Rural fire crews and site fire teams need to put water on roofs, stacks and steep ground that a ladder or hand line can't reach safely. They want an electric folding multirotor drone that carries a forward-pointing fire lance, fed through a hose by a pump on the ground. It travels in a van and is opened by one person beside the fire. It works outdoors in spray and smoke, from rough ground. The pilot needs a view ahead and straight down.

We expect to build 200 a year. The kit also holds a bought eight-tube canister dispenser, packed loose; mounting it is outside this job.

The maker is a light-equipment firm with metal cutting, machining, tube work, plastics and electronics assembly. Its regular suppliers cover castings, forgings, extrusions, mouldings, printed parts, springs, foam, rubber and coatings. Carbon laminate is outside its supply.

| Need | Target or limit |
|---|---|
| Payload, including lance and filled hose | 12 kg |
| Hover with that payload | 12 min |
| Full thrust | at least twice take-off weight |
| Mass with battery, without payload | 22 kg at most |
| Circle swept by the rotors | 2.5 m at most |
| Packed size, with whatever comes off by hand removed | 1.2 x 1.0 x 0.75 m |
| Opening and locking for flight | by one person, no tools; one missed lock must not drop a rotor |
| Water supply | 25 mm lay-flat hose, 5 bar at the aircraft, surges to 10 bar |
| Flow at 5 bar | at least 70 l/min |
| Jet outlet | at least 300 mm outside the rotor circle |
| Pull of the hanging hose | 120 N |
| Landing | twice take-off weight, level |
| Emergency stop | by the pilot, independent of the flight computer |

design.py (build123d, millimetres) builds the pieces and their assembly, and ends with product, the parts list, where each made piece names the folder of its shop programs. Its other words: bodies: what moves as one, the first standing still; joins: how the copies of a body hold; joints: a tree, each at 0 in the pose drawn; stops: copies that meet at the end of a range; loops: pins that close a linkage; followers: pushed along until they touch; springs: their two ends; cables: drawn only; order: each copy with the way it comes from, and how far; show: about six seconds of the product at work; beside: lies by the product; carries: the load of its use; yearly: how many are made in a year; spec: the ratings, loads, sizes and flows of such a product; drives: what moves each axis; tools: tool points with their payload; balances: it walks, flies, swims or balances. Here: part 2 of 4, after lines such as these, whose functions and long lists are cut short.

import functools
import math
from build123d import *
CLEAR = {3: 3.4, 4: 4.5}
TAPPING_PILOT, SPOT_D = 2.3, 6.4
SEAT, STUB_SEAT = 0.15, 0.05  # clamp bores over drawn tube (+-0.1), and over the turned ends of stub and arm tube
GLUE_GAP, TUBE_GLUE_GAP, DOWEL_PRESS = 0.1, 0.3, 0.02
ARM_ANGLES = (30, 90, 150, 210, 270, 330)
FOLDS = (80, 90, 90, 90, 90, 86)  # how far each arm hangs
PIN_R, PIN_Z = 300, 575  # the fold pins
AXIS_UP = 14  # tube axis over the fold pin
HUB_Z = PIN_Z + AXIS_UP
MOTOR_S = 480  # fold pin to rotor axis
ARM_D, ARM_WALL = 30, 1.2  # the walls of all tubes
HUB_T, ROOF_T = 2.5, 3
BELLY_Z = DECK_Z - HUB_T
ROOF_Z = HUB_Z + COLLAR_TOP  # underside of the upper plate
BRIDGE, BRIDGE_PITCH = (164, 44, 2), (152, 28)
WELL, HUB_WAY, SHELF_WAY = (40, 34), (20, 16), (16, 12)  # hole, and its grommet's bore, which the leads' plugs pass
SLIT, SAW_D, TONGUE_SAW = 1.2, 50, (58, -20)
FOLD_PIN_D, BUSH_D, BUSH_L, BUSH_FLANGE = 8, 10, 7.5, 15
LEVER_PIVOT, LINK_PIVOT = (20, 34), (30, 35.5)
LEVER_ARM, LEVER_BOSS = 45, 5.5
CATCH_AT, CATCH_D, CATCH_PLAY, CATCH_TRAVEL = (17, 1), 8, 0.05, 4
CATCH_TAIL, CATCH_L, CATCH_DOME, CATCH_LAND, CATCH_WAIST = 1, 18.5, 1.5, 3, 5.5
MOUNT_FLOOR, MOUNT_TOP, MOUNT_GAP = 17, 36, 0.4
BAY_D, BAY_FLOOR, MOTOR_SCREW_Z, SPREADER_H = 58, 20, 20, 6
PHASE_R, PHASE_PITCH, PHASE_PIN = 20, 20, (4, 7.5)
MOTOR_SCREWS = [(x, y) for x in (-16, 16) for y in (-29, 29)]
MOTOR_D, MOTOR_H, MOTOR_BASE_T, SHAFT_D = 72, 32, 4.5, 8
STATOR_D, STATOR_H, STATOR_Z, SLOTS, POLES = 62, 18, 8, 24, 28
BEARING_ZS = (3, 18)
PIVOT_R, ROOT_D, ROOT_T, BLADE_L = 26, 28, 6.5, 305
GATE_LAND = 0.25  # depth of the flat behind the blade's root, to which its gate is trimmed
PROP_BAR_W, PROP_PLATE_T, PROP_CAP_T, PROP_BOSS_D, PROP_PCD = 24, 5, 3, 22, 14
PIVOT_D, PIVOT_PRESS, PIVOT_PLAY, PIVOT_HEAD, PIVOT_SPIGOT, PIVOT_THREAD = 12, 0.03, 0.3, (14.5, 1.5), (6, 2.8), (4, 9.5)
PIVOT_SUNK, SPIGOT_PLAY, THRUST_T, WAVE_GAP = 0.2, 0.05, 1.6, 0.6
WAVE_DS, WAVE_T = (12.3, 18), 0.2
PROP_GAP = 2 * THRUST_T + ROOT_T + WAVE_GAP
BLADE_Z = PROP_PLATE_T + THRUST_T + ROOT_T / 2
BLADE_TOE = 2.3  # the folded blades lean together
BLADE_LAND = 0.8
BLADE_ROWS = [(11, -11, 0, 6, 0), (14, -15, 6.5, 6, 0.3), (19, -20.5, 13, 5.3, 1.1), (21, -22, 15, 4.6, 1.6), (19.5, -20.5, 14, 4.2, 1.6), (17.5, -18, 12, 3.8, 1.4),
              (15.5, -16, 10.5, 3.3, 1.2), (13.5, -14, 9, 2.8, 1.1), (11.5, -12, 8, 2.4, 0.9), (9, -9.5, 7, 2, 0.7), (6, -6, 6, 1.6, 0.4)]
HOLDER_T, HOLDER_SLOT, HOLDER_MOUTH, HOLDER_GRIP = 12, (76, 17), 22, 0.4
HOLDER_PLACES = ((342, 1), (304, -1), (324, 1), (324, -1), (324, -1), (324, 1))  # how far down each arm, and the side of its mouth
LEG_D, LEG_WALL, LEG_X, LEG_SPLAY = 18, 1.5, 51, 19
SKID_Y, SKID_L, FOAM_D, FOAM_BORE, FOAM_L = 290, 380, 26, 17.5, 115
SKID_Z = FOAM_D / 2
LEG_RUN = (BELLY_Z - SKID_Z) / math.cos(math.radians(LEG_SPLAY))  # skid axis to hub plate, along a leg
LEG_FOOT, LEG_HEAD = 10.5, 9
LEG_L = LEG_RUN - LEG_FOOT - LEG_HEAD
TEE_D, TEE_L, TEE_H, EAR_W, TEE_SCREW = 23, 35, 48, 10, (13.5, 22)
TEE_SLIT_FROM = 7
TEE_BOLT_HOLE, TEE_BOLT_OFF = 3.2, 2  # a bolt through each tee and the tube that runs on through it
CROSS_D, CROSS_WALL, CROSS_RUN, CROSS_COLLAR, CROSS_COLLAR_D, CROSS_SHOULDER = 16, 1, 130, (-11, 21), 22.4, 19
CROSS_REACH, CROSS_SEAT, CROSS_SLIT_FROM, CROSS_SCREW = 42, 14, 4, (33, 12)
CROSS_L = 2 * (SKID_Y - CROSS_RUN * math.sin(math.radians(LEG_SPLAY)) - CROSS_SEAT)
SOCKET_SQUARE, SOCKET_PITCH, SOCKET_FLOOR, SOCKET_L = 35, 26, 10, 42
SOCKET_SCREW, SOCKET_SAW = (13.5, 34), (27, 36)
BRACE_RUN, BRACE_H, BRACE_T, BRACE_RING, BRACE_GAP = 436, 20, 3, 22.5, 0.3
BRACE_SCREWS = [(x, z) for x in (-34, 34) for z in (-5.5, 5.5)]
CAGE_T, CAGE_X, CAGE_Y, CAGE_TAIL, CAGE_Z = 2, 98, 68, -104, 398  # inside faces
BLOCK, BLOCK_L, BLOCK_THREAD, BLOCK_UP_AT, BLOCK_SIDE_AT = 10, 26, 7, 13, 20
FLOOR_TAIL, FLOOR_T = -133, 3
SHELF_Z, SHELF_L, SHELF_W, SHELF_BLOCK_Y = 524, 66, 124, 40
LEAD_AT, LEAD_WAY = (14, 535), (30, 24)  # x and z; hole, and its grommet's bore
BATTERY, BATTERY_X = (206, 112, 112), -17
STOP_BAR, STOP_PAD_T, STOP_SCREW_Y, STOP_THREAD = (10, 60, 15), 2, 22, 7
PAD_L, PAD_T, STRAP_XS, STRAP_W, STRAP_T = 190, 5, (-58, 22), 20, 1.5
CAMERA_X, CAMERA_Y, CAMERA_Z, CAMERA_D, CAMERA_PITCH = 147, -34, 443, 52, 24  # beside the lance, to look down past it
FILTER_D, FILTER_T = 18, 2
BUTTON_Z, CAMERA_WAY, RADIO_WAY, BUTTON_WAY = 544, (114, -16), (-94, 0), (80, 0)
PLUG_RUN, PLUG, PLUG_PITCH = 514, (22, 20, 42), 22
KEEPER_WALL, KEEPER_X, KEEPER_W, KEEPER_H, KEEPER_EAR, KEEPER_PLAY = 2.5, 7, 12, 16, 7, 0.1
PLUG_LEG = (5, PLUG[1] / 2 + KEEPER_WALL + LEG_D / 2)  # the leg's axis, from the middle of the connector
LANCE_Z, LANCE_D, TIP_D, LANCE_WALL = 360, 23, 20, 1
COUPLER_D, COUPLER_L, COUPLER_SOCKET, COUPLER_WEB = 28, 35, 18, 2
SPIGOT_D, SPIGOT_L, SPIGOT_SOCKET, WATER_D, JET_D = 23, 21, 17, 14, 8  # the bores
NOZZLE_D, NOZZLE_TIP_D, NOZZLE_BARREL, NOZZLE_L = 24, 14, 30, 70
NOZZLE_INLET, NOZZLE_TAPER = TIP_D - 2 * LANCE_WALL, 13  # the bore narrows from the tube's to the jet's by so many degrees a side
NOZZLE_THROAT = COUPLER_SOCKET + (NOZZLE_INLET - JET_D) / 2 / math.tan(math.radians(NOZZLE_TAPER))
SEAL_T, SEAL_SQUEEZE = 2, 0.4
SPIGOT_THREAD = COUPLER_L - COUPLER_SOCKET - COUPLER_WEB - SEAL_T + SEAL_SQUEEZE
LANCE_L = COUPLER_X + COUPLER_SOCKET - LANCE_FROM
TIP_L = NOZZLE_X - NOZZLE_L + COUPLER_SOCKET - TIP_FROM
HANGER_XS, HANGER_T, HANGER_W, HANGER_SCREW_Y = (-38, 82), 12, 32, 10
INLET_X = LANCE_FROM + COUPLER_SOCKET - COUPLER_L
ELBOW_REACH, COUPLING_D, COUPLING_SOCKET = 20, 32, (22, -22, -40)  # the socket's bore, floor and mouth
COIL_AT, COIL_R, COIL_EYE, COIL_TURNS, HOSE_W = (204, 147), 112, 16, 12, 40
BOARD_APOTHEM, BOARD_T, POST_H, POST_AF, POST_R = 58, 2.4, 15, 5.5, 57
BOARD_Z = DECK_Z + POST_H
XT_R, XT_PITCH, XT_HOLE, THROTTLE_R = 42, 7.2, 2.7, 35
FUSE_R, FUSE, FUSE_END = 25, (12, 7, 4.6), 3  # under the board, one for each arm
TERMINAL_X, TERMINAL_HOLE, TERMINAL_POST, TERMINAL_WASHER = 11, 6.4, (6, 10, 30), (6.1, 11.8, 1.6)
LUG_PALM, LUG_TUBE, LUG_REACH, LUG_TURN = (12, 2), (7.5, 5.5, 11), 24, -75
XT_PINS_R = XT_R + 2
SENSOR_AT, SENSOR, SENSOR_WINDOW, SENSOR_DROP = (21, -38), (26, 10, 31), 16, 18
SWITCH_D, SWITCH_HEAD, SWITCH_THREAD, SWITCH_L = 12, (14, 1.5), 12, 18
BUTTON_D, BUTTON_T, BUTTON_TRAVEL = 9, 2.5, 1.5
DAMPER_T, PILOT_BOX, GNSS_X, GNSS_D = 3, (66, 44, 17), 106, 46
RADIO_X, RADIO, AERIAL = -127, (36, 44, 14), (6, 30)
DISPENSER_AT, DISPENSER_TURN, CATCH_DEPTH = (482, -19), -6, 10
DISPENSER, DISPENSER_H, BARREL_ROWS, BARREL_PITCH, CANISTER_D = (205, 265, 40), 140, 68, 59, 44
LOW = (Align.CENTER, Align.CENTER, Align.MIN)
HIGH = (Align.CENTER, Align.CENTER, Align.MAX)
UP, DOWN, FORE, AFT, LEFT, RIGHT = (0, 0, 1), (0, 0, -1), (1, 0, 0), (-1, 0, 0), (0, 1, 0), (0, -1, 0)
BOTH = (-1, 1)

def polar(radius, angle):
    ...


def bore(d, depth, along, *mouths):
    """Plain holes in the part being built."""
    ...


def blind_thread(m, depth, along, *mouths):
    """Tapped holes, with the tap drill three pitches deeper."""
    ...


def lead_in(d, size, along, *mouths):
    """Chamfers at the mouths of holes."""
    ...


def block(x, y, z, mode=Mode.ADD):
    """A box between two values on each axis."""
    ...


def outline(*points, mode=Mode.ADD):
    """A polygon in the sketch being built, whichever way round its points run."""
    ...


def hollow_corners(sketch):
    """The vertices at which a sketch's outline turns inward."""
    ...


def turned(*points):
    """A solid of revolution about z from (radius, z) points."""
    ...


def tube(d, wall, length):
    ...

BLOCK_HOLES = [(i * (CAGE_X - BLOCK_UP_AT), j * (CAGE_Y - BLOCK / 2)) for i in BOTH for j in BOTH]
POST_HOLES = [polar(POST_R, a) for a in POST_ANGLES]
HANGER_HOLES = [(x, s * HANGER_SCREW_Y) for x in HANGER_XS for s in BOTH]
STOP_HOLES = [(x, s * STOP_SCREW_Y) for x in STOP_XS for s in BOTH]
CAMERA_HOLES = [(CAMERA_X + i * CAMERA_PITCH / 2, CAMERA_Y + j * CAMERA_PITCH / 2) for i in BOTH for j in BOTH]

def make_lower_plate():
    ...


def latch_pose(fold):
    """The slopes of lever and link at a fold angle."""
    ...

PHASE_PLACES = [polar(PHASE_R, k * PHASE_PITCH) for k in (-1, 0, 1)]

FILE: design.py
def make_motor_base():
    """Its rim pilots in the controller's bay and shuts it."""
    with BuildPart() as base:
        Cylinder(MOTOR_D / 2 + 0.5, MOTOR_BASE_T, align=LOW)
        chamfer(base.edges().sort_by(Axis.Z)[-1], 0.8)
        rim = BAY_D / 2 - 0.05
        add(turned((rim - 1.5, 0), (rim, 0), (rim, -1.5), (rim - 0.5, -2), (rim - 1.5, -2)))
        Cylinder(14, STATOR_Z, align=LOW)
        Cylinder(12, BEARING_ZS[1] + 6, align=LOW)
        bore(16, 30, UP, (0, 0, 0))
        bore(19, BEARING_ZS[0] + 6, UP, (0, 0, 0))
        bore(19, 6, UP, (0, 0, BEARING_ZS[1]))
        bore(3, MOTOR_BASE_T, UP, *[(x, y, 0) for x, y in MOTOR_SCREWS])
        bore(PHASE_PIN[0] + 2, MOTOR_BASE_T, UP, *[(x, y, 0) for x, y in PHASE_PLACES])  # the pins are potted in these
    return base.part


def make_motor_stator():
    with BuildPart() as stator:
        with BuildSketch(Plane.XY.offset(STATOR_Z)):
            Circle(STATOR_D / 2)
            Circle(STATOR_D / 2 - 1.2, mode=Mode.SUBTRACT)
            with PolarLocations(STATOR_D / 2, SLOTS, 180 / SLOTS):
                Rectangle(4, 1.8, mode=Mode.SUBTRACT)
            with PolarLocations(24, SLOTS):
                Rectangle(13, 2.4)
            Circle(19)
            Circle(12, mode=Mode.SUBTRACT)
        extrude(amount=STATOR_H)
    return stator.part


def make_motor_windings():
    """One coil on each tooth, linked by the ring of their ends, and the phases' three 4 mm bullet pins."""
    with BuildPart() as coil:
        with BuildSketch(Plane.YZ.offset(19.5)):
            with Locations((0, STATOR_Z + STATOR_H / 2)):
                Rectangle(4.8, STATOR_H + 4)
                Rectangle(2.4, STATOR_H, mode=Mode.SUBTRACT)
        extrude(amount=10)
    with BuildPart() as windings:
        with PolarLocations(0, SLOTS):
            add(coil.part)
        add(turned((17.5, 5.6), (22.5, 5.6), (22.5, 7), (17.5, 7)))
        with Locations(*[(x, y, -PHASE_PIN[1]) for x, y in PHASE_PLACES]):
            Cylinder(PHASE_PIN[0] / 2, PHASE_PIN[1] + 6, align=LOW)
    return windings.part


def make_motor_bearing():
    return turned((4, 0), (9.5, 0), (9.5, 6), (8, 6), (8, 5.7), (5.7, 5.7), (5.7, 6), (4, 6))


def make_motor_shaft():
    """With its retainer under the lower bearing."""
    r, z = SHAFT_D / 2, BEARING_ZS[0]
    return turned((0, 1), (r, 1), (r, z - 1), (5.5, z - 1), (5.5, z - 0.05), (r - 0.02, z - 0.05), (r - 0.02, BEARING_ZS[1] + 6.05), (r, BEARING_ZS[1] + 6.05),
                  (r, MOTOR_H + 2.5), (r - 0.5, MOTOR_H + 3), (0, MOTOR_H + 3))


PROP_HOLES = [polar(PROP_PCD / 2, 45 + 90 * k) for k in range(4)]


def make_motor_bell():
    """The steel ring and its spoked top, which works as a fan."""
    r, top = MOTOR_D / 2, MOTOR_H
    with BuildPart() as bell:
        add(turned((4, BEARING_ZS[1] + 6.05), (5.5, BEARING_ZS[1] + 6.05), (5.5, 25), (11, 25), (11, top - 3), (r - 3.5, top - 3), (r - 2, top - 5), (r - 2, 5.5), (r, 5.5), (r, top - 3), (r - 3, top), (4, top)))
        with BuildSketch(Plane.XY.offset(top)):
            with PolarLocations(23, 10):
                SlotOverall(17, 7, rotation=25)
        extrude(amount=-3, mode=Mode.SUBTRACT)
        bore(3, 7, DOWN, *[(x, y, top) for x, y in PROP_HOLES])
    return bell.part


def make_motor_magnets():
    with BuildPart() as magnets:
        with BuildSketch(Plane.XY.offset(STATOR_Z)):
            Circle(MOTOR_D / 2 - 2)
            Circle(STATOR_D / 2 + 0.5, mode=Mode.SUBTRACT)
            with PolarLocations(STATOR_D / 2 + 0.5, POLES):
                Rectangle(4, 1.4, mode=Mode.SUBTRACT)
        extrude(amount=STATOR_H)
    return magnets.part


PIVOT_HOLES = [(0, s * PIVOT_R) for s in BOTH]


def make_propeller_hub():
    with BuildPart() as hub:
        with BuildSketch():
            SlotCenterToCenter(2 * PIVOT_R, PROP_BAR_W, rotation=90)
        extrude(amount=PROP_PLATE_T)
        Cylinder(PROP_BOSS_D / 2, PROP_PLATE_T + PROP_GAP, align=LOW)
        bore(SHAFT_D + 0.03, 20, UP, (0, 0, 0))
        bore(CLEAR[3], 20, UP, *[(x, y, 0) for x, y in PROP_HOLES])
        for d, depth in ((PIVOT_D, PROP_PLATE_T), (PIVOT_HEAD[0] + 0.5, PIVOT_HEAD[1])):
            bore(d, depth, UP, *[(x, y, 0) for x, y in PIVOT_HOLES])
    return hub.part


def propeller_cap_outline():
    with BuildSketch() as face:
        SlotCenterToCenter(2 * PIVOT_R, PROP_BAR_W - 2, rotation=90)
        with Locations(*PROP_HOLES):
            Circle(CLEAR[3] / 2, mode=Mode.SUBTRACT)
    return face.sketch


def make_propeller_cap():
    with BuildPart() as cap:
        extrude(propeller_cap_outline(), amount=PROP_CAP_T)
        bore(PIVOT_SPIGOT[0], PROP_CAP_T, UP, *[(x, y, 0) for x, y in PIVOT_HOLES])
    return cap.part


def blade_section(x, lead, trail, pitch, thick, camber):
    """A cambered section with a land at each edge, sheared to its pitch."""
    chord, slope = lead - trail, math.tan(math.radians(pitch))
    skins = []
    for side in (1, -1):
        points = []
        for u in (0, 0.08, 0.25, 0.5, 0.75, 1):
            y, swell = lead - u * chord, math.sin(math.pi * u ** 0.65)
            points.append(Vector(x, y, y * slope + 4 * camber * u * (1 - u) + side * (BLADE_LAND + (thick - BLADE_LAND) * swell) / 2))
        skins.append(points)
    top, under = skins
    return Wire([Edge.make_spline(top, parameters=[0, 0.12, 0.3, 0.53, 0.76, 1]), Edge.make_line(top[-1], under[-1]),
                 Edge.make_spline(under[::-1], parameters=[0, 0.24, 0.47, 0.7, 0.88, 1]), Edge.make_line(under[0], top[0])])


@functools.cache
def make_blade_ccw():
    """Along x from its pivot, leading edge toward +y. Blades are weighed and paired within 0.1 g, and each propeller is balanced."""
    r, h = ROOT_D / 2, ROOT_T / 2
    with BuildPart() as blade:
        loft([Face(blade_section(k * BLADE_L / 10, *row)) for k, row in enumerate(BLADE_ROWS)])
        add(turned((0, -h), (r - 0.3, -h), (r, -1), (r, 1), (r - 0.3, h), (0, h)))
        bore(PIVOT_D + PIVOT_PLAY, ROOT_T, UP, (0, 0, -h))
        with Locations((GATE_LAND - r, 0, 0)):
            Box(1, ROOT_D / 2, ROOT_T, align=(Align.MAX, Align.CENTER, Align.CENTER), mode=Mode.SUBTRACT)
    return blade.part


def make_blade_cw():
    with BuildPart() as blade:
        add(mirror(make_blade_ccw(), Plane.XZ, mode=Mode.PRIVATE))
    return blade.part


PIVOT_SHOULDER = PROP_PLATE_T + PROP_GAP
PIVOT_TOP = PIVOT_SHOULDER + PIVOT_SPIGOT[1]


def make_blade_pin():
    """Pressed into the hub from below and spigoted in the cap, it bears the blade's pull in double shear; its screw only keeps the cap down."""
    r, head, under, spigot = (PIVOT_D + PIVOT_PRESS) / 2, PIVOT_HEAD[0] / 2, PIVOT_HEAD[1], (PIVOT_SPIGOT[0] - SPIGOT_PLAY) / 2
    with BuildPart() as part:
        add(turned((0, PIVOT_SUNK), (head, PIVOT_SUNK), (head, under), (r, under), (r, PIVOT_SHOULDER - 0.2), (r - 0.2, PIVOT_SHOULDER), (spigot, PIVOT_SHOULDER),
                   (spigot, PIVOT_TOP - 0.3), (spigot - 0.3, PIVOT_TOP), (0, PIVOT_TOP)))
        blind_thread(*PIVOT_THREAD, DOWN, (0, 0, PIVOT_TOP))
    return part.part


BLADE_PLANE = MOUNT_TOP + MOTOR_H + BLADE_Z  # over the tube's axis


def make_blade_holder():
    """Flat, about the tube; y runs to the blades. It goes over their tips, and its mouth is pushed onto the tube."""
    half, end, lip = HOLDER_SLOT[0] / 2 + HOLDER_T, BLADE_PLANE + HOLDER_SLOT[1] / 2 + HOLDER_T + 2, HOLDER_MOUTH / 2
    with BuildPart() as holder:
        with BuildSketch() as face:
            outline((-56, 15), (-52, -26), (0, -43), (22, -36), (38, -22), (28, -lip), (0, -lip), (0, lip), (27, lip), (46, 21), (half + 1, end), (-half, end))
            fillet(face.vertices().group_by(Axis.Y)[-1], 14)
            fillet([v for v in face.vertices() if lip + 1 < abs(v.Y) < 50 or v.X > 20 and abs(v.Y) < 50], 6)
            Circle(ARM_D / 2 - HOLDER_GRIP, mode=Mode.SUBTRACT)
            with PolarLocations(ARM_D / 2, 4, 90, 180, endpoint=True):
                SlotOverall(12, 5, mode=Mode.SUBTRACT)
            with Locations((0, BLADE_PLANE)):
                RectangleRounded(*HOLDER_SLOT, 4, mode=Mode.SUBTRACT)
        extrude(amount=HOLDER_T)
    return holder.part


# ---------------------------------------------------------------- landing gear; z runs up the leg, y inward

def make_leg():
    with BuildPart() as leg:
        add(tube(LEG_D, LEG_WALL, LEG_L))
        bore(TEE_BOLT_HOLE, 2 * LEG_D, FORE, (-LEG_D, TEE_BOLT_OFF, CROSS_RUN - LEG_FOOT))
    return leg.part


SKID_HOLES = [(-TEE_BOLT_OFF, -LEG_D / 2, SKID_L / 2 + s * LEG_X) for s in BOTH]


def make_skid():
    with BuildPart() as skid:
        add(tube(LEG_D, LEG_WALL, SKID_L))
        bore(TEE_BOLT_HOLE, LEG_D, LEFT, *SKID_HOLES)
    return skid.part


def make_cross_tube():
    return tube(CROSS_D, CROSS_WALL, CROSS_L)


def make_skid_sleeve():
    return tube(FOAM_D, (FOAM_D - FOAM_BORE) / 2, FOAM_L)


def make_skid_plug():
    r = LEG_D / 2 - LEG_WALL + 0.15
    return turned((0, 3), (LEG_D / 2 + 1, 3), (LEG_D / 2 + 2, 2), (LEG_D / 2 + 2, 0), (r, 0), (r, -10), (r - 1.2, -11), (r - 1.2, 0), (0, 0))


def pinch_holes(along, *middles):
    """A spot face and a clearance hole in one ear, a thread in the other."""
    way = Vector(*along)
    mouths = [Vector(*p) - way * (EAR_W / 2) for p in middles]
    bore(SPOT_D, 10, -way, *mouths)
    bore(3, EAR_W + 3, way, *mouths)
    bore(CLEAR[3], EAR_W / 2, way, *mouths)


def make_skid_tee():
    """Two screws close its slit on the leg."""
    r = TEE_D / 2
    with BuildPart() as tee:
        with BuildSketch(Plane.YZ):
            Circle(r)
            Rectangle(TEE_D, r + 1, align=(Align.CENTER, Align.MIN))
        extrude(amount=TEE_L / 2, both=True)
        with BuildSketch(Plane.XY.offset(r + 1)) as socket:
            Circle(r - 0.3)
            RectangleRounded(TEE_L - 0.6, EAR_W, 1)
            fillet(hollow_corners(socket.sketch_local), 4.2)
        extrude(amount=TEE_H - r - 1)
        bore(LEG_D + SEAT, TEE_L, FORE, (-TEE_L / 2, 0, 0))
        lead_in(LEG_D + SEAT, 0.5, FORE, (-TEE_L / 2, 0, 0))
        lead_in(LEG_D + SEAT, 0.5, AFT, (TEE_L / 2, 0, 0))
        bore(LEG_D + SEAT, TEE_H - LEG_FOOT, DOWN, (0, 0, TEE_H))
        lead_in(LEG_D + SEAT, 0.5, DOWN, (0, 0, TEE_H))
        pinch_holes(LEFT, *[(s * TEE_SCREW[0], 0, TEE_SCREW[1]) for s in BOTH])
        bore(TEE_BOLT_HOLE, TEE_D, LEFT, (0, -r, TEE_BOLT_OFF))
        block((-TEE_L, TEE_L), (-SLIT / 2, SLIT / 2), (TEE_SLIT_FROM, TEE_H), Mode.SUBTRACT)
    return tee.part


CROSS_LEG = Plane.XY.rotated((90 - LEG_SPLAY, 0, 0))  # across the leg, seen from the cross tee


def make_cross_tee():
    """z runs out along the cross tube. Two screws close the slit on that; a bolt through the leg squeezes and pins the collar."""
    leg, r = CROSS_LEG, CROSS_COLLAR_D / 2
    with BuildPart() as tee:
        with BuildSketch(leg.offset(CROSS_COLLAR[0])):
            Circle(r)
            Rectangle(2 * r, 30, align=(Align.CENTER, Align.MIN))
        extrude(amount=CROSS_COLLAR[1] - CROSS_COLLAR[0])
        block((-30, 30), (-50, 50), (CROSS_SHOULDER, 60), Mode.SUBTRACT)
        with BuildSketch(Plane.XY.offset(CROSS_SHOULDER)) as socket:
            Circle(CROSS_D / 2 + 2.3)
            RectangleRounded(EAR_W, 2 * CROSS_SCREW[1] + 7, 1)
            fillet(hollow_corners(socket.sketch_local), 3.2)
        extrude(amount=CROSS_REACH - CROSS_SHOULDER)
        ends = [leg.from_local_coords((0, 0, z)) for z in CROSS_COLLAR]
        bore(LEG_D + SEAT, 40, leg.z_dir, ends[0])
        lead_in(LEG_D + SEAT, 0.5, leg.z_dir, ends[0])
        lead_in(LEG_D + SEAT, 0.5, -leg.z_dir, ends[1])
        bore(CROSS_D + SEAT, CROSS_REACH - CROSS_SEAT, DOWN, (0, 0, CROSS_REACH))
        lead_in(CROSS_D + SEAT, 0.5, DOWN, (0, 0, CROSS_REACH))
        pinch_holes(AFT, *[(0, s * CROSS_SCREW[1], CROSS_SCREW[0]) for s in BOTH])
        bore(TEE_BOLT_HOLE, 2 * r, FORE, leg.from_local_coords((-r, TEE_BOLT_OFF, 0)))
        block((-SLIT / 2, SLIT / 2), (-40, 40), (CROSS_SLIT_FROM, CROSS_REACH), Mode.SUBTRACT)
    return tee.part


SOCKET_FLANGE = Plane.XY.rotated((180 + LEG_SPLAY, 0, 0))  # against the hub plate, seen from the socket


def make_leg_socket():
    """z runs down the leg, y outward."""
    ear, at = SOCKET_SCREW
    with BuildPart() as socket:
        with BuildSketch(SOCKET_FLANGE):
            RectangleRounded(SOCKET_SQUARE, SOCKET_SQUARE, 4)
        extrude(amount=-20)
        block((-30, 30), (-40, 40), (SOCKET_FLOOR, 60), Mode.SUBTRACT)
        with BuildSketch(Plane.XY.offset(SOCKET_FLOOR)) as sleeve:
            Circle(TEE_D / 2 - 0.3)
            with Locations((0, -ear + 4.3)):
                RectangleRounded(EAR_W, 16, 1)
            fillet(hollow_corners(sleeve.sketch_local), 4.2)
        extrude(amount=SOCKET_L - SOCKET_FLOOR)
        bore(LEG_D + SEAT, SOCKET_L - LEG_HEAD, DOWN, (0, 0, SOCKET_L))
        lead_in(LEG_D + SEAT, 0.5, DOWN, (0, 0, SOCKET_L))
        pinch_holes(AFT, (0, -ear, at))
        blind_thread(3, 7, -SOCKET_FLANGE.z_dir, *[SOCKET_FLANGE.from_local_coords((u * SOCKET_PITCH / 2, v * SOCKET_PITCH / 2)) for u in BOTH for v in BOTH])
        with BuildSketch(Plane.YZ):
            SlotCenterPoint((-SOCKET_SAW[0], SOCKET_L + 10), (-SOCKET_SAW[0], SOCKET_SAW[1]), SAW_D)
        extrude(amount=SLIT / 2, both=True, mode=Mode.SUBTRACT)
    return socket.part


def make_brace_half():
    """Two of them grip a pair of legs."""
    with BuildPart() as brace:
        with BuildSketch() as face:
            Rectangle(2 * LEG_X, 2 * (BRACE_T + BRACE_GAP))
            with GridLocations(2 * LEG_X, 0, 2, 1):
                Circle(BRACE_RING / 2)
            fillet(hollow_corners(face.sketch_local), 3.2)
            with GridLocations(2 * LEG_X, 0, 2, 1):
                Circle(LEG_D / 2, mode=Mode.SUBTRACT)
            with Locations((0, BRACE_GAP)):
                Rectangle(4 * LEG_X, BRACE_RING, align=(Align.CENTER, Align.MAX), mode=Mode.SUBTRACT)
        extrude(amount=BRACE_H / 2, both=True)
        bore(CLEAR[3], BRACE_RING, LEFT, *[(x, 0, z) for x, z in BRACE_SCREWS])
    return brace.part


# ---------------------------------------------------------------- cage; plates lie flat, their y is the height

BLOCK_ZS = (CAGE_Z + BLOCK / 2, BELLY_Z - BLOCK / 2)
CAGE_BOTTOM = CAGE_Z - FLOOR_T
SIDE_HOLES = [(i * (CAGE_X - BLOCK_SIDE_AT), z) for i in BOTH for z in BLOCK_ZS]
FRONT_HOLES = [(j * (CAGE_Y - BLOCK / 2), z) for j in BOTH for z in BLOCK_ZS]
SHELF_BLOCKS = [(j * SHELF_BLOCK_Y, SHELF_Z - BLOCK / 2) for j in BOTH]
SHELF_HOLES = [(CAGE_X + CAGE_T + BLOCK_UP_AT, y) for y, _ in SHELF_BLOCKS]


def make_cage_side():
    lug = CAGE_X - BLOCK_L + 1
    with BuildPart() as plate:
        with BuildSketch() as face:
            outline((CAGE_TAIL, CAGE_BOTTOM), (CAGE_X, CAGE_BOTTOM), (CAGE_X, BELLY_Z), (lug, BELLY_Z), (lug - 1, BELLY_Z - 5), (1 - lug, BELLY_Z - 5), (-lug, BELLY_Z), (CAGE_TAIL, BELLY_Z))
            fillet(face.vertices(), 1.5)
            with Locations(*SIDE_HOLES):
                Circle(CLEAR[3] / 2, mode=Mode.SUBTRACT)
            with Locations((-39, 507)), GridLocations(25, 0, 4, 1):
                SlotOverall(66, 10, rotation=-58, mode=Mode.SUBTRACT)
            with Locations((-2, 444)), GridLocations(25, 0, 7, 1):
                SlotOverall(48, 12, rotation=90, mode=Mode.SUBTRACT)
            with Locations(LEAD_AT):
                Circle(LEAD_WAY[0] / 2, mode=Mode.SUBTRACT)
        extrude(amount=CAGE_T)
    return plate.part


def make_cage_front():
    with BuildPart() as plate:
        with BuildSketch():
            with Locations((0, (CAGE_BOTTOM + BELLY_Z) / 2)):
                RectangleRounded(2 * (CAGE_Y + CAGE_T), BELLY_Z - CAGE_BOTTOM, 1.5)
            with Locations(*FRONT_HOLES, *SHELF_BLOCKS):
                Circle(CLEAR[3] / 2, mode=Mode.SUBTRACT)
            with Locations((0, 459)), GridLocations(42, 19, 3, 5):
                RectangleRounded(32, 10, 3, mode=Mode.SUBTRACT)
            with Locations((0, BUTTON_Z - 3)), GridLocations(84, 0, 2, 1):
                RectangleRounded(32, 12, 3, mode=Mode.SUBTRACT)
            with Locations((0, BUTTON_Z)):
                Circle(SWITCH_D / 2 + 0.1, mode=Mode.SUBTRACT)
        extrude(amount=CAGE_T)
    return plate.part


def make_cage_floor():
    with BuildPart() as plate:
        with BuildSketch():
            with Locations(((FLOOR_TAIL + CAGE_X) / 2, 0)):
                RectangleRounded(CAGE_X - FLOOR_TAIL, 2 * CAGE_Y - 0.4, 3)
            with Locations(*BLOCK_HOLES, *HANGER_HOLES, *STOP_HOLES):
                Circle(CLEAR[3] / 2, mode=Mode.SUBTRACT)
            with Locations(*[(x, j * (BATTERY[1] + STRAP_T) / 2) for x in STRAP_XS for j in BOTH]):
                SlotOverall(STRAP_W + 5, 4, mode=Mode.SUBTRACT)
            with Locations((-96, 0), (-8, 0), (52, 0)), GridLocations(0, 46, 1, 2):
                RectangleRounded(28, 34, 6, mode=Mode.SUBTRACT)
        extrude(amount=FLOOR_T)
    return plate.part


def make_shelf():
    root = CAGE_X + CAGE_T
    with BuildPart() as plate:
        with BuildSketch():
            with Locations((root + SHELF_L / 2, 0)):
                RectangleRounded(SHELF_L, SHELF_W, 2)
            with Locations(*SHELF_HOLES, *CAMERA_HOLES):
                Circle(CLEAR[3] / 2, mode=Mode.SUBTRACT)
            with Locations(CAMERA_WAY):
                Circle(SHELF_WAY[0] / 2, mode=Mode.SUBTRACT)
        extrude(amount=CAGE_T)
    return plate.part


def make_cage_block():
    """Joins three plates at a corner; x runs in from its end."""
    with BuildPart() as part:
        Box(BLOCK_L, BLOCK, BLOCK, align=(Align.MIN, Align.CENTER, Align.CENTER))
        blind_thread(3, BLOCK_THREAD, FORE, (0, 0, 0))
        bore(3, BLOCK, UP, (BLOCK_UP_AT, 0, -BLOCK / 2))
        bore(3, BLOCK, LEFT, (BLOCK_SIDE_AT, -BLOCK / 2, 0))
    return part.part


def make_battery_stop():
    """One stands before the pack and one behind it, and the straps hold it down between them; it is lifted in over the rear one."""
    with BuildPart() as bar:
        Box(*STOP_BAR, align=LOW)
        blind_thread(3, STOP_THREAD, UP, *[(0, s * STOP_SCREW_Y, 0) for s in BOTH])
    return bar.part


def make_stop_pad():
    """On the face of a stop, above the floor's pad."""
    with BuildPart() as pad:
        block((STOP_BAR[0] / 2, STOP_BAR[0] / 2 + STOP_PAD_T), (-STOP_BAR[1] / 2, STOP_BAR[1] / 2), (PAD_T, STOP_BAR[2]))
    return pad.part


def make_battery_pad():
    with BuildPart() as pad:
        with BuildSketch():
            with Locations((BATTERY_X - (BATTERY[0] - PAD_L) / 2, 0)):
                RectangleRounded(PAD_L, BATTERY[1] - 8, 6)
            with Locations(*HANGER_HOLES[:2]):
                Circle(4.5, mode=Mode.SUBTRACT)
        extrude(amount=PAD_T)
    return pad.part


def make_battery():
    with BuildPart() as pack:
        Box(*BATTERY, align=LOW)
        fillet(pack.edges(), 4)
    return pack.part


def make_battery_strap():
    """Round the pack and the floor; z = 0 is the floor's underside."""
    high = FLOOR_T + PAD_T + BATTERY[2]
    with BuildPart() as strap:
        with BuildSketch(Plane.YZ):
            with Locations((0, high / 2)):
                RectangleRounded(BATTERY[1] + 2 * STRAP_T, high + 2 * STRAP_T, 2 + STRAP_T)
                RectangleRounded(BATTERY[1], high, 1, mode=Mode.SUBTRACT)
        extrude(amount=STRAP_W / 2, both=True)
    return strap.part


def power_plug(boot):
    """Half of the main connector, along x from the face where the two meet."""
    with BuildPart() as plug:
        with BuildSketch(Plane.YZ):
            RectangleRounded(*PLUG[1:], 5)
        extrude(amount=PLUG[0] - boot)
        with BuildSketch(Plane.YZ):
            RectangleRounded(PLUG[1] - 4, PLUG[2] - 4, 5)
        extrude(amount=PLUG[0])
    return plug.part


def make_main_plug():
    return power_plug(5)


def make_battery_socket():
    return power_plug(9)


KEEPER_SCREWS = [((KEEPER_X, 0, PLUG[2] / 2 + KEEPER_WALL + 4), RIGHT), ((PLUG_LEG[0], PLUG_LEG[1] + LEG_D / 2 + KEEPER_WALL + 4, 0), FORE)]  # middle, side of the head


def make_plug_keeper():
    """A slit frame round the main plug and a slit collar round the leg: a pull on the connector doesn't reach the leads."""
    (x, y), (_, wide, high), wall = PLUG_LEG, PLUG, KEEPER_WALL
    with BuildPart() as keeper:
        with BuildSketch(Plane.YZ.offset(KEEPER_X)):
            RectangleRounded(wide + 2 * wall, high + 2 * wall, 5 + wall)
            with Locations((0, high / 2 + wall + 2)):
                RectangleRounded(KEEPER_EAR, 12, 1)
        extrude(amount=KEEPER_W / 2, both=True)
        with BuildSketch(Plane.XY), Locations((x, y)):
            Circle(LEG_D / 2 + wall)
            with Locations((0, LEG_D / 2 + wall + 2)):
                RectangleRounded(KEEPER_EAR, 12, 1)
        extrude(amount=KEEPER_H / 2, both=True)
        with BuildSketch(Plane.YZ):
            RectangleRounded(wide + KEEPER_PLAY, high + KEEPER_PLAY, 5)
        extrude(amount=PLUG[0], both=True, mode=Mode.SUBTRACT)
        bore(LEG_D + KEEPER_PLAY, 2 * high, UP, (x, y, -high))
        for middle, side in KEEPER_SCREWS:
            bore(CLEAR[3], 2 * KEEPER_EAR, side, Vector(*middle) - Vector(*side) * KEEPER_EAR)
        block((0, PLUG[0]), (-SLIT / 2, SLIT / 2), (0, high), Mode.SUBTRACT)
        block((x - SLIT / 2, x + SLIT / 2), (y, y + 2 * LEG_D), (-high, high), Mode.SUBTRACT)
    return keeper.part


def make_gimbal():
    """Hangs from z = 0 on four dampers."""
    drop = CAMERA_Z - SHELF_Z
    with BuildPart() as gimbal:
        for z in (0, -17):
            with BuildSketch(Plane.XY.offset(z)):
                RectangleRounded(38, 52, 5)
            extrude(amount=-5)
        with Locations((0, 0, -11)), GridLocations(26, 40, 2, 2):
            Cylinder(3.5, 12)
            Sphere(5.5)
        with Locations((0, 0, -22)):
            Cylinder(14, 22, align=HIGH)
        block((-9, 9), (0, CAMERA_D / 2 + 6), (-44, -36))
        with BuildSketch(Plane.XZ.offset(-CAMERA_D / 2 + 2)):
            with Locations((0, drop)):
                Circle(14)
                Rectangle(18, -drop - 36, align=(Align.CENTER, Align.MIN))
        extrude(amount=-8)
        bore(3, 5, DOWN, *[(x - CAMERA_X, y - CAMERA_Y, 0) for x, y in CAMERA_HOLES])
    return gimbal.part


def make_camera():
    r = CAMERA_D / 2
    with BuildPart() as camera:
        Sphere(r, rotation=(90, 0, 0))
        block((-r, r), (r - 2.3, r), (-r, r), Mode.SUBTRACT)
        with Locations(Plane.YZ):
            Cylinder(12, r + 1, align=LOW)
        bore(FILTER_D + GLUE_GAP, FILTER_T, AFT, (r + 1, 0, 0))
    return camera.part


def make_camera_window():
    with BuildPart() as glass:
        Cylinder(FILTER_D / 2, FILTER_T, align=HIGH)
    return glass.part


# ---------------------------------------------------------------- lance and hose

HANGER_UP = CAGE_BOTTOM - LANCE_Z
HANGER_PINCH = -LANCE_D / 2 - 8


def make_lance_hanger():
    with BuildPart() as hanger:
        with BuildSketch(Plane.YZ) as face:
            Circle(HANGER_W / 2)
            Rectangle(HANGER_W, HANGER_UP, align=(Align.CENTER, Align.MIN))
            with Locations((0, HANGER_PINCH + 6)):
                RectangleRounded(EAR_W, 20, 1)
            fillet(hollow_corners(face.sketch_local), 3.2)
        extrude(amount=HANGER_T / 2, both=True)
        bore(LANCE_D + SEAT, HANGER_T, FORE, (-HANGER_T / 2, 0, 0))
        for s in BOTH:
            lead_in(LANCE_D + SEAT, 0.5, (-s, 0, 0), (s * HANGER_T / 2, 0, 0))
        pinch_holes(LEFT, (0, 0, HANGER_PINCH))
        blind_thread(3, 8, DOWN, *[(0, s * HANGER_SCREW_Y, HANGER_UP) for s in BOTH])
        block((-HANGER_T, HANGER_T), (-SLIT / 2, SLIT / 2), (-HANGER_W, 0), Mode.SUBTRACT)
    return hanger.part


def make_lance_tube():
    return tube(LANCE_D, LANCE_WALL, LANCE_L)


def make_lance_extension():
    return tube(TIP_D, LANCE_WALL, TIP_L)


SEAL_Z = COUPLER_SOCKET + COUPLER_WEB
COUPLER_RELIEF, SPIGOT_RELIEF = (20.4, 3.5), (17.6, 2.5)  # diameter, width


def make_coupler_sleeve():
    """Bonded on the tube at z = 0; M20 x 1.5 at the other end, with a flat seal."""
    r, tube_r, relief = COUPLER_D / 2, (LANCE_D + TUBE_GLUE_GAP) / 2, COUPLER_RELIEF[0] / 2
    return turned((tube_r + 0.4, 0), (r - 0.5, 0), (r, 0.5), (r, COUPLER_L - 1.5), (r - 1.5, COUPLER_L), (10, COUPLER_L), (10, SEAL_Z + COUPLER_RELIEF[1]),
                  (relief, SEAL_Z + COUPLER_RELIEF[1]), (relief, SEAL_Z), (WATER_D / 2, SEAL_Z), (WATER_D / 2, COUPLER_SOCKET), (tube_r, COUPLER_SOCKET), (tube_r, 0.4))

def make_coupler_spigot():
    """z = 0 is its shoulder; the thread points down."""
    r, tube_r, relief, floor = SPIGOT_D / 2, (TIP_D + TUBE_GLUE_GAP) / 2, SPIGOT_RELIEF[0] / 2, SPIGOT_L - SPIGOT_SOCKET
    return turned((WATER_D / 2, -SPIGOT_THREAD), (9, -SPIGOT_THREAD), (10, 1 - SPIGOT_THREAD), (10, -SPIGOT_RELIEF[1]), (relief, -SPIGOT_RELIEF[1]), (relief, 0), (r, 0),
                  (r, SPIGOT_L - 0.4), (r - 0.4, SPIGOT_L), (tube_r + 0.4, SPIGOT_L), (tube_r, SPIGOT_L - 0.4), (tube_r, floor), (WATER_D / 2, floor))


def make_nozzle():
    """A smooth-bore tip: a cone leads the water from the tube into the jet's straight bore."""
    r, tube_r = NOZZLE_D / 2, (TIP_D + TUBE_GLUE_GAP) / 2
    return turned((tube_r + 0.4, 0), (r - 0.4, 0), (r, 0.4), (r, NOZZLE_BARREL), (NOZZLE_TIP_D / 2, NOZZLE_L - 0.5), (NOZZLE_TIP_D / 2 - 0.5, NOZZLE_L), (JET_D / 2, NOZZLE_L), (JET_D / 2, NOZZLE_THROAT),
                  (NOZZLE_INLET / 2, COUPLER_SOCKET), (tube_r, COUPLER_SOCKET), (tube_r, 0.4))


def make_lance_seal():
    return tube(20, (20 - WATER_D) / 2, SEAL_T)


BARB = (-43, -75)  # under the lance's axis
HOSE_BORE, BARB_PITCH, CLIP_DROPS = 25, 8, (13, 26)


def make_hose_elbow():
    """x = 0 is its shoulder. The coupling's socket points down; lifting its sleeve lets the hose go."""
    r, (socket, floor, mouth) = COUPLING_D / 2, COUPLING_SOCKET
    with BuildPart() as elbow:
        with BuildSketch(Plane.YZ):
            Circle(SPIGOT_RELIEF[0] / 2)
        extrude(amount=SPIGOT_THREAD)
        with BuildSketch(Plane.YZ.offset(SPIGOT_RELIEF[1])):
            Circle(10)
        extrude(amount=SPIGOT_THREAD - SPIGOT_RELIEF[1] - 1)
        with BuildSketch(Plane.YZ):
            RegularPolygon(13.5, 6, major_radius=False)
        extrude(amount=-6)
        with BuildSketch(Plane.YZ):
            Circle(11)
        extrude(amount=-ELBOW_REACH)
        with Locations((-ELBOW_REACH, 0, 0)):
            Sphere(12, rotation=(30, 40, 0))
            add(turned((0, 0), (10.5, 0), (10.5, floor + 5), (r - 2, floor + 5), (r - 2, floor), (r, floor), (r, floor - 3), (r - 1, floor - 5),
                       (r - 1, mouth + 5), (r, mouth + 3), (r, mouth), (0, mouth)))
        bore(WATER_D, SPIGOT_THREAD + ELBOW_REACH, AFT, (SPIGOT_THREAD, 0, 0))
        bore(WATER_D + 2, 8 - mouth, UP, (-ELBOW_REACH, 0, mouth))
        bore(socket, floor - mouth, UP, (-ELBOW_REACH, 0, mouth))
    return elbow.part


def make_hose_tail():
    """The coupling's plug, which stays on the hose."""
    (socket, floor, mouth), way_r = COUPLING_SOCKET, WATER_D / 2 + 1
    barbs = [(HOSE_BORE / 2 + dr, z - dz) for z in range(*BARB, -BARB_PITCH) for dr, dz in ((-0.6, 0), (-0.6, 2), (0.2, 2), (0.2, 3))]
    return turned((way_r, floor), (socket / 2, floor), (socket / 2, mouth), (14, mouth), (14, BARB[0]), *barbs, (11, BARB[1]), (way_r, BARB[1]))


TAIL_AT = (INLET_X - ELBOW_REACH, 0, LANCE_Z)
# Points along the hose, each with the way across its flat
HOSE_LEAD = [((TAIL_AT[0], 0, 262), (0.6, 0.8, 0)), ((-129, 3, 222), (0.3, 1, 0)), ((-150, 14, 175), (-0.3, 1, 0)), ((-145, 36, 150), (-0.8, 0.6, 0)), ((-102, 80, 152), (-0.7, 0.7, 0.3)),
             ((-50, 132, 157), (-0.6, 0.7, 0)), ((0, 160, 162), (-0.3, 1, 0)), ((51, 176, 157), (0, 1, 0)), ((115, 172, 133), (0.1, 1, 0)), ((172, 162, 88), (0.1, 1, 0)), ((191, 158, 38), (0.1, 1, 0))]
HOSE_TAIL = [((214, 140, 36), (0.5, 1, 0)), ((238, 140, 48), (0.1, 1, 0)), ((280, 136, 46), (0, 1, 0)), ((322, 138, 40), (-0.1, 1, 0)), ((352, 150, 20), (-0.5, 1, 0)), ((374, 176, 7), (-1, 0.6, 0)), ((372, 240, 3.5), (-1, 0, 0))]


def flat_hose(rows):
    """The empty hose along a curve."""
    path = Edge.make_spline([Vector(*p) for p, _ in rows], parameters=list(range(len(rows))))
    with BuildSketch() as section:
        SlotOverall(HOSE_W - 6, 4)
    curve, band, wires = path.geom_adaptor(), section.wire(), []
    for k in range(4 * len(rows) - 3):
        i, share = min(k // 4, len(rows) - 2), k / 4 - min(k // 4, len(rows) - 2)
        at, way = Vector(curve.Value(k / 4)), Vector(curve.DN(k / 4, 1)).normalized()
        across = Vector(*rows[i][1]).normalized() * (1 - share) + Vector(*rows[i + 1][1]).normalized() * share
        wires.append(Plane(at, x_dir=across - way * across.dot(way), z_dir=way) * band)
    return Solid.make_loft(wires)


def hose_coil():
    """A spiral of half turns about two centres."""
    pitch = (COIL_R - COIL_EYE) / COIL_TURNS
    with BuildPart() as coil:
        with BuildSketch():
            with BuildLine():
                inner, outer = ([CenterArc(((k % 2 - 0.5) * pitch / 2, 0), COIL_EYE + k * pitch / 2 + s * (pitch - 1) / 2, 180 * k, 180) for k in range(2 * COIL_TURNS)] for s in BOTH)
                Line(inner[0] @ 0, outer[0] @ 0)
                Line(inner[-1] @ 1, outer[-1] @ 1)
            make_face()
        extrude(amount=HOSE_W)
    return coil.part


def make_fire_hose():
    x, y, z = TAIL_AT
    r = HOSE_BORE / 2
    with BuildPart() as hose:
        with Locations((*COIL_AT, 0)):
            add(hose_coil())
        add(flat_hose(HOSE_LEAD))
        add(flat_hose(HOSE_TAIL))
        with BuildSketch(Plane.XY.offset(z + BARB[1])):
            with Locations((x, y)):
                Circle(r + 1.5)
        with BuildSketch(Plane.XY.offset(HOSE_LEAD[0][0][2] - 3)):
            with Locations((x, y)):
                Ellipse(HOSE_W / 2 - 2, 3.5, rotation=53)
        loft()
        with Locations((x, y, z + BARB[1])):
            Cylinder(r + 1.5, BARB[0] - BARB[1], align=LOW)
        bore(HOSE_BORE - 0.6, BARB[0] - BARB[1], UP, (x, y, z + BARB[1]))  # stretched over the tail
        bore(WATER_D, 4, DOWN, (x, y, z + BARB[1]))
    return hose.part


def make_hose_clip():
    with BuildPart() as clip:
        add(tube(HOSE_BORE + 4.4, 0.8, 9))
        with Locations(Plane((-HOSE_BORE / 2 - 5, 0, 4.5), z_dir=LEFT)):
            Cylinder(3.5, 18)
    return clip.part


# ---------------------------------------------------------------- electrics

BOARD_CORNERS = [polar(BOARD_APOTHEM / math.cos(math.pi / 6), 60 * k) for k in range(6)]


def make_power_board():
    with BuildPart() as board:
        with BuildSketch():
            outline(*BOARD_CORNERS)
            with Locations(*POST_HOLES):
                Circle(1.6, mode=Mode.SUBTRACT)
            with GridLocations(2 * TERMINAL_X, 0, 2, 1):
                Circle(TERMINAL_HOLE / 2, mode=Mode.SUBTRACT)
            with PolarLocations(XT_PINS_R, len(ARM_ANGLES), ARM_ANGLES[0]), GridLocations(0, XT_PITCH, 1, 2):
                Circle(XT_HOLE / 2, mode=Mode.SUBTRACT)
        extrude(amount=BOARD_T)
    return board.part


def xt60(length, grow):
    """The keyed outline of an XT60, along x, lying on z = 0."""
    w, h, z = 7.8 + grow, 4.1 + grow, 4.1
    with BuildPart() as shell:
        with BuildSketch(Plane.YZ):
            outline((-w, z - h), (w - 2.5, z - h), (w, z - h + 2.5), (w, z + h - 2.5), (w - 2.5, z + h), (-w, z + h))
        extrude(amount=length)
    return shell.part


def make_arm_socket():
    with BuildPart() as socket:
        add(xt60(17, 0))
        with Locations((9, 0, 0)):
            add(xt60(8, -0.9), mode=Mode.SUBTRACT)
    return socket.part


def make_arm_plug():
    with BuildPart() as plug:
        add(xt60(9, 0))
        with Locations((-7.8, 0, 0)):
            add(xt60(7.8, -0.89))
    return plug.part


def make_arm_fuse():
    """Hangs from z = 0 by its two soldered ends."""
    length, width, high = FUSE
    with BuildPart() as fuse:
        block((FUSE_END - length / 2, length / 2 - FUSE_END), (0.3 - width / 2, width / 2 - 0.3), (0.3 - high, -0.3))
        for s in BOTH:
            block((s * length / 2, s * (length / 2 - FUSE_END)), (-width / 2, width / 2), (-high, 0))
    return fuse.part


def case(length, width, height, corner=3):
    with BuildPart() as part:
        with BuildSketch():
            RectangleRounded(length, width, corner)
        extrude(amount=height)
        chamfer(part.edges().group_by(Axis.Z)[-1], min(1, height / 4))
    return part.part


def make_flight_controller():
    with BuildPart() as unit:
        add(case(*PILOT_BOX))
        with Locations((0, 0, PILOT_BOX[2] - 6)):  # its keyed sockets
            with Locations((0, -PILOT_BOX[1] / 2)):
                Box(20, 6, 6, mode=Mode.SUBTRACT)
            with GridLocations(PILOT_BOX[0], 0, 2, 1):
                Box(6, 10, 4, mode=Mode.SUBTRACT)
    return unit.part


def make_damping_pad():
    return case(PILOT_BOX[0] - 6, PILOT_BOX[1] - 6, DAMPER_T)


def make_satellite_antenna():
    r = GNSS_D / 2
    return turned((0, 0), (r, 0), (r, 8), (r - 3, 12), (r - 10, 14), (0, 14))


def make_radio_link():
    """Takes the pilot's commands, and sends the camera's picture and the telemetry down. Its two aerials stand out in a V."""
    with BuildPart() as unit:
        add(case(*RADIO))
        with Locations(*[Plane((-RADIO[0] / 4, s * RADIO[1] / 4, RADIO[2] - 4), z_dir=(0, s, 1)) for s in BOTH]):
            Cylinder(AERIAL[0] / 2, AERIAL[1], align=LOW)
    return unit.part


def make_ring_terminal():
    """The palm's face lies on z = 0; the lead leaves along +x."""
    (wide, thick), (d, wire, barrel) = LUG_PALM, LUG_TUBE
    with BuildPart() as lug:
        with BuildSketch():
            Circle(wide / 2)
            Rectangle(wide / 2 + 0.1, wide, align=(Align.MIN, Align.CENTER))
            Circle(TERMINAL_HOLE / 2, mode=Mode.SUBTRACT)
        extrude(amount=thick)
        for x, across, high, corner in ((wide / 2, wide, thick, 0.4), (LUG_REACH - barrel, d, d, d / 2 - 0.02)):
            with BuildSketch(Plane.YZ.offset(x)), Locations((0, high / 2)):
                RectangleRounded(across, high, corner)
        loft()
        with Locations(Plane((LUG_REACH - barrel, 0, d / 2), z_dir=FORE)):
            Cylinder(d / 2, barrel, align=LOW)
        bore(wire, barrel, AFT, (LUG_REACH, 0, d / 2))
    return lug.part


def make_terminal_boot():
    """Pushed over a ring terminal, its screw and the foot of its post."""
    inside, wall, high, deep = LUG_PALM[0] - 0.3, 1.5, 8, 8.5
    with BuildPart() as boot:
        for width, depth, mode in ((inside + 2 * wall, deep + wall, Mode.ADD), (inside, deep, Mode.SUBTRACT)):
            with BuildSketch(Plane.XY.offset(-high)):
                Circle(width / 2)
                Rectangle(LUG_REACH + 2, width, align=(Align.MIN, Align.CENTER))
            extrude(amount=high + depth, mode=mode)
    return boot.part


def make_current_sensor():
    """Hangs from z = 0; the plus lead runs through it."""
    with BuildPart() as sensor:
        with BuildSketch(Plane.XZ):
            with Locations((0, -SENSOR[2] / 2)):
                RectangleRounded(SENSOR[0], SENSOR[2], 2)
            with Locations((0, -SENSOR_DROP)):
                Circle(SENSOR_WINDOW / 2, mode=Mode.SUBTRACT)
        extrude(amount=SENSOR[1] / 2, both=True)
    return sensor.part


# ---------------------------------------------------------------- the dispenser that stands beside

CANISTERS = [(i * BARREL_ROWS / 2, (k - 1.5) * BARREL_PITCH) for i in BOTH for k in range(4)]
CATCHES = [(math.copysign(BARREL_ROWS / 2 + CANISTER_D / 2 + 13, x), y) for x, y in CANISTERS]


def make_dispenser():
    """A case with a deck, eight tubes under a mouth plate, and a catch beside each tube."""
    length, width, deck = DISPENSER
    r = CANISTER_D / 2 + 5
    with BuildPart() as unit:
        with BuildSketch():
            RectangleRounded(length, width, 16)
        extrude(amount=deck)
        chamfer(unit.edges().group_by(Axis.Z)[0], 2)
        with BuildSketch(Plane.XY.offset(deck)):
            with Locations(*CATCHES):
                SlotOverall(46, 17)
            with Locations(*[(x + math.copysign(18, x), y + j * 17) for x, y in CATCHES for j in BOTH]):
                Circle(1.5)
            with GridLocations(length - 70, width - 14, 2, 2):
                Circle(1.8)
        extrude(amount=-CATCH_DEPTH, mode=Mode.SUBTRACT)
        with Locations(*[Plane((x, y, deck - CATCH_DEPTH / 2), z_dir=LEFT) for x, y in CATCHES]):
            Cylinder(1.5, 20)
            Cylinder(CATCH_DEPTH / 2 - 0.5, 14)
        with BuildSketch(Plane.XY.offset(deck - CATCH_DEPTH)):
            with Locations(*CATCHES):
                SlotOverall(38, 11)
        extrude(amount=CATCH_DEPTH - 3)
        with BuildSketch(Plane.XY.offset(DISPENSER_H)) as mouth:
            with Locations(*CANISTERS):
                Circle(r)
            Rectangle(BARREL_ROWS + 2 * r - 7, 3 * BARREL_PITCH)
            Rectangle(BARREL_ROWS, 3 * BARREL_PITCH + 2 * r - 9)
            fillet(hollow_corners(mouth.sketch_local), 20)
            with GridLocations(0, BARREL_PITCH, 1, 3):
                RectangleRounded(24, 24, 3, rotation=45, mode=Mode.SUBTRACT)
            with Locations(*[Pos(i * (BARREL_ROWS / 2 + 16), k * BARREL_PITCH) * Rot(0, 0, 90 + 90 * i) for i in BOTH for k in (-1, 0, 1)],
                           *[Pos(0, j * (1.5 * BARREL_PITCH + 14)) * Rot(0, 0, -90 * j) for j in BOTH]):
                RegularPolygon(7, 3, mode=Mode.SUBTRACT)
        extrude(amount=-2)
        with Locations(*[(x, y, deck) for x, y in CANISTERS]):
            Cylinder(CANISTER_D / 2 + 1, DISPENSER_H - deck - 1, align=LOW)
        bore(CANISTER_D, DISPENSER_H - deck + 20, DOWN, *[(x, y, DISPENSER_H) for x, y in CANISTERS])
    return unit.part


# ---------------------------------------------------------------- standard parts

def screw(m, length, head, key):
    """head: its outline from the bearing face up."""
    with BuildPart() as part:
        add(turned((0, -length), (0.38 * m, -length), (m / 2, 0.12 * m - length), (m / 2, 0), *head, (0, head[-1][1])))
        if key:
            with BuildSketch(Plane.XY.offset(head[-1][1])):
                RegularPolygon(key / 2, 6, major_radius=False)
            extrude(amount=-0.55 * head[-1][1], mode=Mode.SUBTRACT)
    return part.part


def make_cap_screw(m, length):
    r = {3: 2.75, 4: 3.5}[m]
    return screw(m, length, [(r, 0), (r, 0.9 * m), (r - 0.25, m)], {3: 2.5, 4: 3}[m])


def make_button_screw(m, length):
    r, h = 0.95 * m, 0.55 * m
    return screw(m, length, [(r, 0), (r, 0.15 * h), (0.88 * r, 0.45 * h), (0.48 * r, h)], {3: 2, 4: 2.5, 6: 4}[m])


def make_tapping_screw():
    with BuildPart() as part:
        add(turned((0, -9.5), (0.3, -9.5), (1.45, -7.2), (1.45, 0), (2.75, 0), (2.75, 1.4), (1.8, 2.4), (0, 2.4)))
        with Locations((0, 0, 2.4)), PolarLocations(0, 2, 0, 180):
            Box(2.8, 0.6, 1.2, align=HIGH, mode=Mode.SUBTRACT)
    return part.part


def make_nut(locking=False):
    with BuildPart() as nut:
        with BuildSketch():
            RegularPolygon(2.75, 6, major_radius=False)
        extrude(amount=2.4)
        if locking:
            add(turned((0, 2.4), (2.6, 2.4), (2.2, 4), (0, 4)))
        Cylinder(1.5, 10, mode=Mode.SUBTRACT)
    return nut.part


def make_set_screw(m, length):
    with BuildPart() as part:
        add(turned((0, -length), (0.38 * m, -length), (m / 2, 0.12 * m - length), (m / 2, 0), (0, 0)))
        with BuildSketch():
            RegularPolygon(m / 4, 6, major_radius=False)
        extrude(amount=-0.6 * m, mode=Mode.SUBTRACT)
    return part.part


def make_dowel(d, length):
    r, end = d / 2, d / 10
    return turned((0, 0), (r - end, 0), (r, end), (r, length - end), (r - end, length), (0, length))


def make_washer(bore_d, d, thick):
    return tube(d, (d - bore_d) / 2, thick)


def make_fold_bush():
    r = FOLD_PIN_D / 2
    return turned((r, 1 - BUSH_L), (BUSH_D / 2 - 0.3, 1 - BUSH_L), (BUSH_D / 2, 1.5 - BUSH_L), (BUSH_D / 2, 0), (BUSH_FLANGE / 2, 0), (BUSH_FLANGE / 2, 1), (r, 1))


def make_grommet(hole, way_d, panel):
    """The panel lies from z = 0 up."""
    r, lip = hole / 2, 1.5
    return turned((way_d / 2, -lip), (r + lip, -lip), (r + lip, 0), (r, 0), (r, panel), (r + lip, panel), (r + lip, panel + lip), (way_d / 2, panel + lip))


def make_wave_washer():
    """Three waves, at its working height."""
    (bore_d, d), thick = WAVE_DS, WAVE_T
    wave = (WAVE_GAP - thick) / 2
    rims = [Edge.make_spline([(*polar(size / 2, a), wave + wave * math.cos(math.radians(3 * a))) for a in range(0, 360, 10)], periodic=True) for size in (bore_d, d)]
    with BuildPart() as washer:
        extrude(Face.make_surface_from_curves(*rims), amount=thick, dir=UP)
    return washer.part


def make_standoff(m, across_flats, length):
    with BuildPart() as post:
        Cylinder(0.59 * across_flats, length, align=LOW)
        chamfer(post.edges().filter_by(GeomType.CIRCLE), 0.08 * across_flats)
        with BuildSketch():
            RegularPolygon(across_flats / 2, 6, major_radius=False, rotation=30)
        extrude(amount=length, mode=Mode.INTERSECT)
        bore(m, length, UP, (0, 0, 0))
    return post.part


def make_arming_switch():
    """z = 0 is the panel's front."""
    (head, high), r = SWITCH_HEAD, SWITCH_D / 2
    with BuildPart() as body:
        add(turned((0, -SWITCH_L), (r - 1, -SWITCH_L), (r - 1, -SWITCH_THREAD), (r, -SWITCH_THREAD), (r, 0), (head / 2, 0), (head / 2, high - 0.8), (head / 2 - 0.8, high), (0, high)))
        with Locations((0, 0, -SWITCH_L)), GridLocations(5, 0, 2, 1):  # solder tabs
            Box(0.5, 2.2, 5, align=HIGH)
        bore(1.2, SWITCH_D, FORE, (-r, 0, -SWITCH_L - 3))
        bore(BUTTON_D + 0.2, BUTTON_T + BUTTON_TRAVEL + 0.1, DOWN, (0, 0, high))
    return body.part


def make_arming_button():
    with BuildPart() as button:
        with Locations((0, 0, SWITCH_HEAD[1] - BUTTON_T)):
            Cylinder(BUTTON_D / 2, BUTTON_T + 0.3, align=LOW)
        fillet(button.edges().sort_by(Axis.Z)[-1], 0.25)
    return button.part


def make_arming_switch_nut():
    with BuildPart() as nut:
        with BuildSketch(Plane.XY.offset(-CAGE_T)):
            RegularPolygon(SWITCH_HEAD[0] / 2, 6, major_radius=False)
            Circle(SWITCH_D / 2 + 0.04, mode=Mode.SUBTRACT)
        extrude(amount=-3)
    return nut.part


# ---------------------------------------------------------------- where things are

def facing(at, way, x_dir=None):
    """A place whose z points along way: a screw's head lies on that side."""
    return Plane(at, x_dir=x_dir, z_dir=way).location


ARMS = range(len(ARM_ANGLES))
ROOTS = [Rot(0, 0, a) * Pos(0, 0, HUB_Z) for a in ARM_ANGLES]
FORKS = [Rot(0, 0, a) * Pos(PIN_R, 0, PIN_Z) for a in ARM_ANGLES]
TONGUES = [f * Rot(0, fold, 0) for f, fold in zip(FORKS, FOLDS)]
LEVER_PINS = [f * Pos(LEVER_PIVOT[0], 0, LEVER_PIVOT[1]) for f in FORKS]
LEVERS = [p * Rot(0, -latch_pose(fold)[0], 0) for p, fold in zip(LEVER_PINS, FOLDS)]
LINKS = [p * Pos(LEVER_ARM, 0, 0) * Rot(0, latch_pose(fold)[0] - latch_pose(fold)[1], 0) for p, fold in zip(LEVERS, FOLDS)]  # at the lever's barrel
PODS = [t * Pos(MOTOR_S, 0, AXIS_UP) for t in TONGUES]
MOTORS = [p * Pos(0, 0, MOUNT_TOP) for p in PODS]
PROPS = [m * Pos(0, 0, MOTOR_H) for m in MOTORS]
PIVOTS = [p * Pos(0, s * PIVOT_R, PROP_PLATE_T) for p in PROPS for s in BOTH]
BLADES = [p * Pos(0, 0, BLADE_Z - PROP_PLATE_T) * Rot(0, 0, 180 + BOTH[i % 2] * BLADE_TOE) for i, p in enumerate(PIVOTS)]
ACROSS = facing((0, 0, 0), LEFT, FORE)
ALONG = facing((0, 0, 0), FORE, DOWN)
CATCH_SEATS = [t * facing((CATCH_AT[0], -CATCH_TAIL, CATCH_AT[1]), RIGHT, FORE) for t in TONGUES]

GEAR_SIDES = [Rot(0, 0, turn) * Pos(0, -SKID_Y, SKID_Z) * Rot(-LEG_SPLAY, 0, 0) for turn in (0, 180)]  # right, left
LEGS = [side * Pos(s * LEG_X, 0, 0) for side in GEAR_SIDES for s in BOTH]
SOCKETS = [leg * Pos(0, 0, LEG_RUN) * Rot(180, 0, 0) for leg in LEGS]
CROSS_TEES = [leg * Pos(0, 0, CROSS_RUN) * Rot(LEG_SPLAY - 90, 0, 0) for leg in LEGS]
LEG_BOLTS = [leg * facing((0, TEE_BOLT_OFF, CROSS_RUN), (BOTH[k % 2], 0, 0), UP) for k, leg in enumerate(LEGS)]
SKID_BOLTS = [leg * facing((0, 0, TEE_BOLT_OFF), RIGHT, FORE) for leg in LEGS]
TEE_BOLTS = [*[(at, CROSS_COLLAR_D / 2) for at in LEG_BOLTS], *[(at, TEE_D / 2) for at in SKID_BOLTS]]  # middle, half the grip
BRACES = [side * Pos(0, 0, BRACE_RUN) for side in GEAR_SIDES]
SKID_ENDS = [side * facing((s * SKID_L / 2, 0, 0), (s, 0, 0)) for side in GEAR_SIDES for s in BOTH]
BLOCKS = [Pos(i * CAGE_X, j * (CAGE_Y - BLOCK / 2), z) * Rot(0, 0, 90 + 90 * i) for z in BLOCK_ZS for i in BOTH for j in BOTH]
BLOCKS += [Pos(CAGE_X + CAGE_T, y, z) for y, z in SHELF_BLOCKS]
PLUG_AT = LEGS[0] * Pos(-PLUG_LEG[0], -PLUG_LEG[1], PLUG_RUN)
KEEPER_SEATS = [PLUG_AT * facing(middle, side, UP) for middle, side in KEEPER_SCREWS]
BOARD_TOP = BOARD_Z + BOARD_T
XT_SEATS = [Rot(0, 0, a) * Pos(XT_R, 0, BOARD_TOP) for a in ARM_ANGLES]
LUGS = [facing((s * TERMINAL_X, 0, BOARD_Z - TERMINAL_POST[2]), DOWN, (*polar(1, LUG_TURN), 0)) for s in BOTH]  # minus, plus
TERMINAL_SEATS = [*[Pos(s * TERMINAL_X, 0, BOARD_TOP) for s in BOTH], *[lug * Pos(0, 0, LUG_PALM[1]) for lug in LUGS]]
LANCE = Pos(0, 0, LANCE_Z)
BATTERY_Z, ROOF_TOP = CAGE_Z + PAD_T, ROOF_Z + ROOF_T
BRIDGE_TOP = ROOF_TOP + BRIDGE[2]
HOLDERS = [t * facing((s + (1 - side) * HOLDER_T / 2, 0, AXIS_UP), (side, 0, 0), (0, side, 0)) for t, (s, side) in zip(TONGUES, HOLDER_PLACES)]
BUTTON = facing((CAGE_X + CAGE_T, 0, BUTTON_Z), FORE, LEFT)

if __name__ == "__main__":
    cap, button = functools.cache(make_cap_screw), functools.cache(make_button_screw)
    tapping, nut, lock_nut = make_tapping_screw(), make_nut(), make_nut(locking=True)

    def copies(piece, places):
        return [place * piece for place in places]

    assembly = Compound(children=[
        Pos(0, 0, BELLY_Z) * make_lower_plate(),  # Lower plate-1
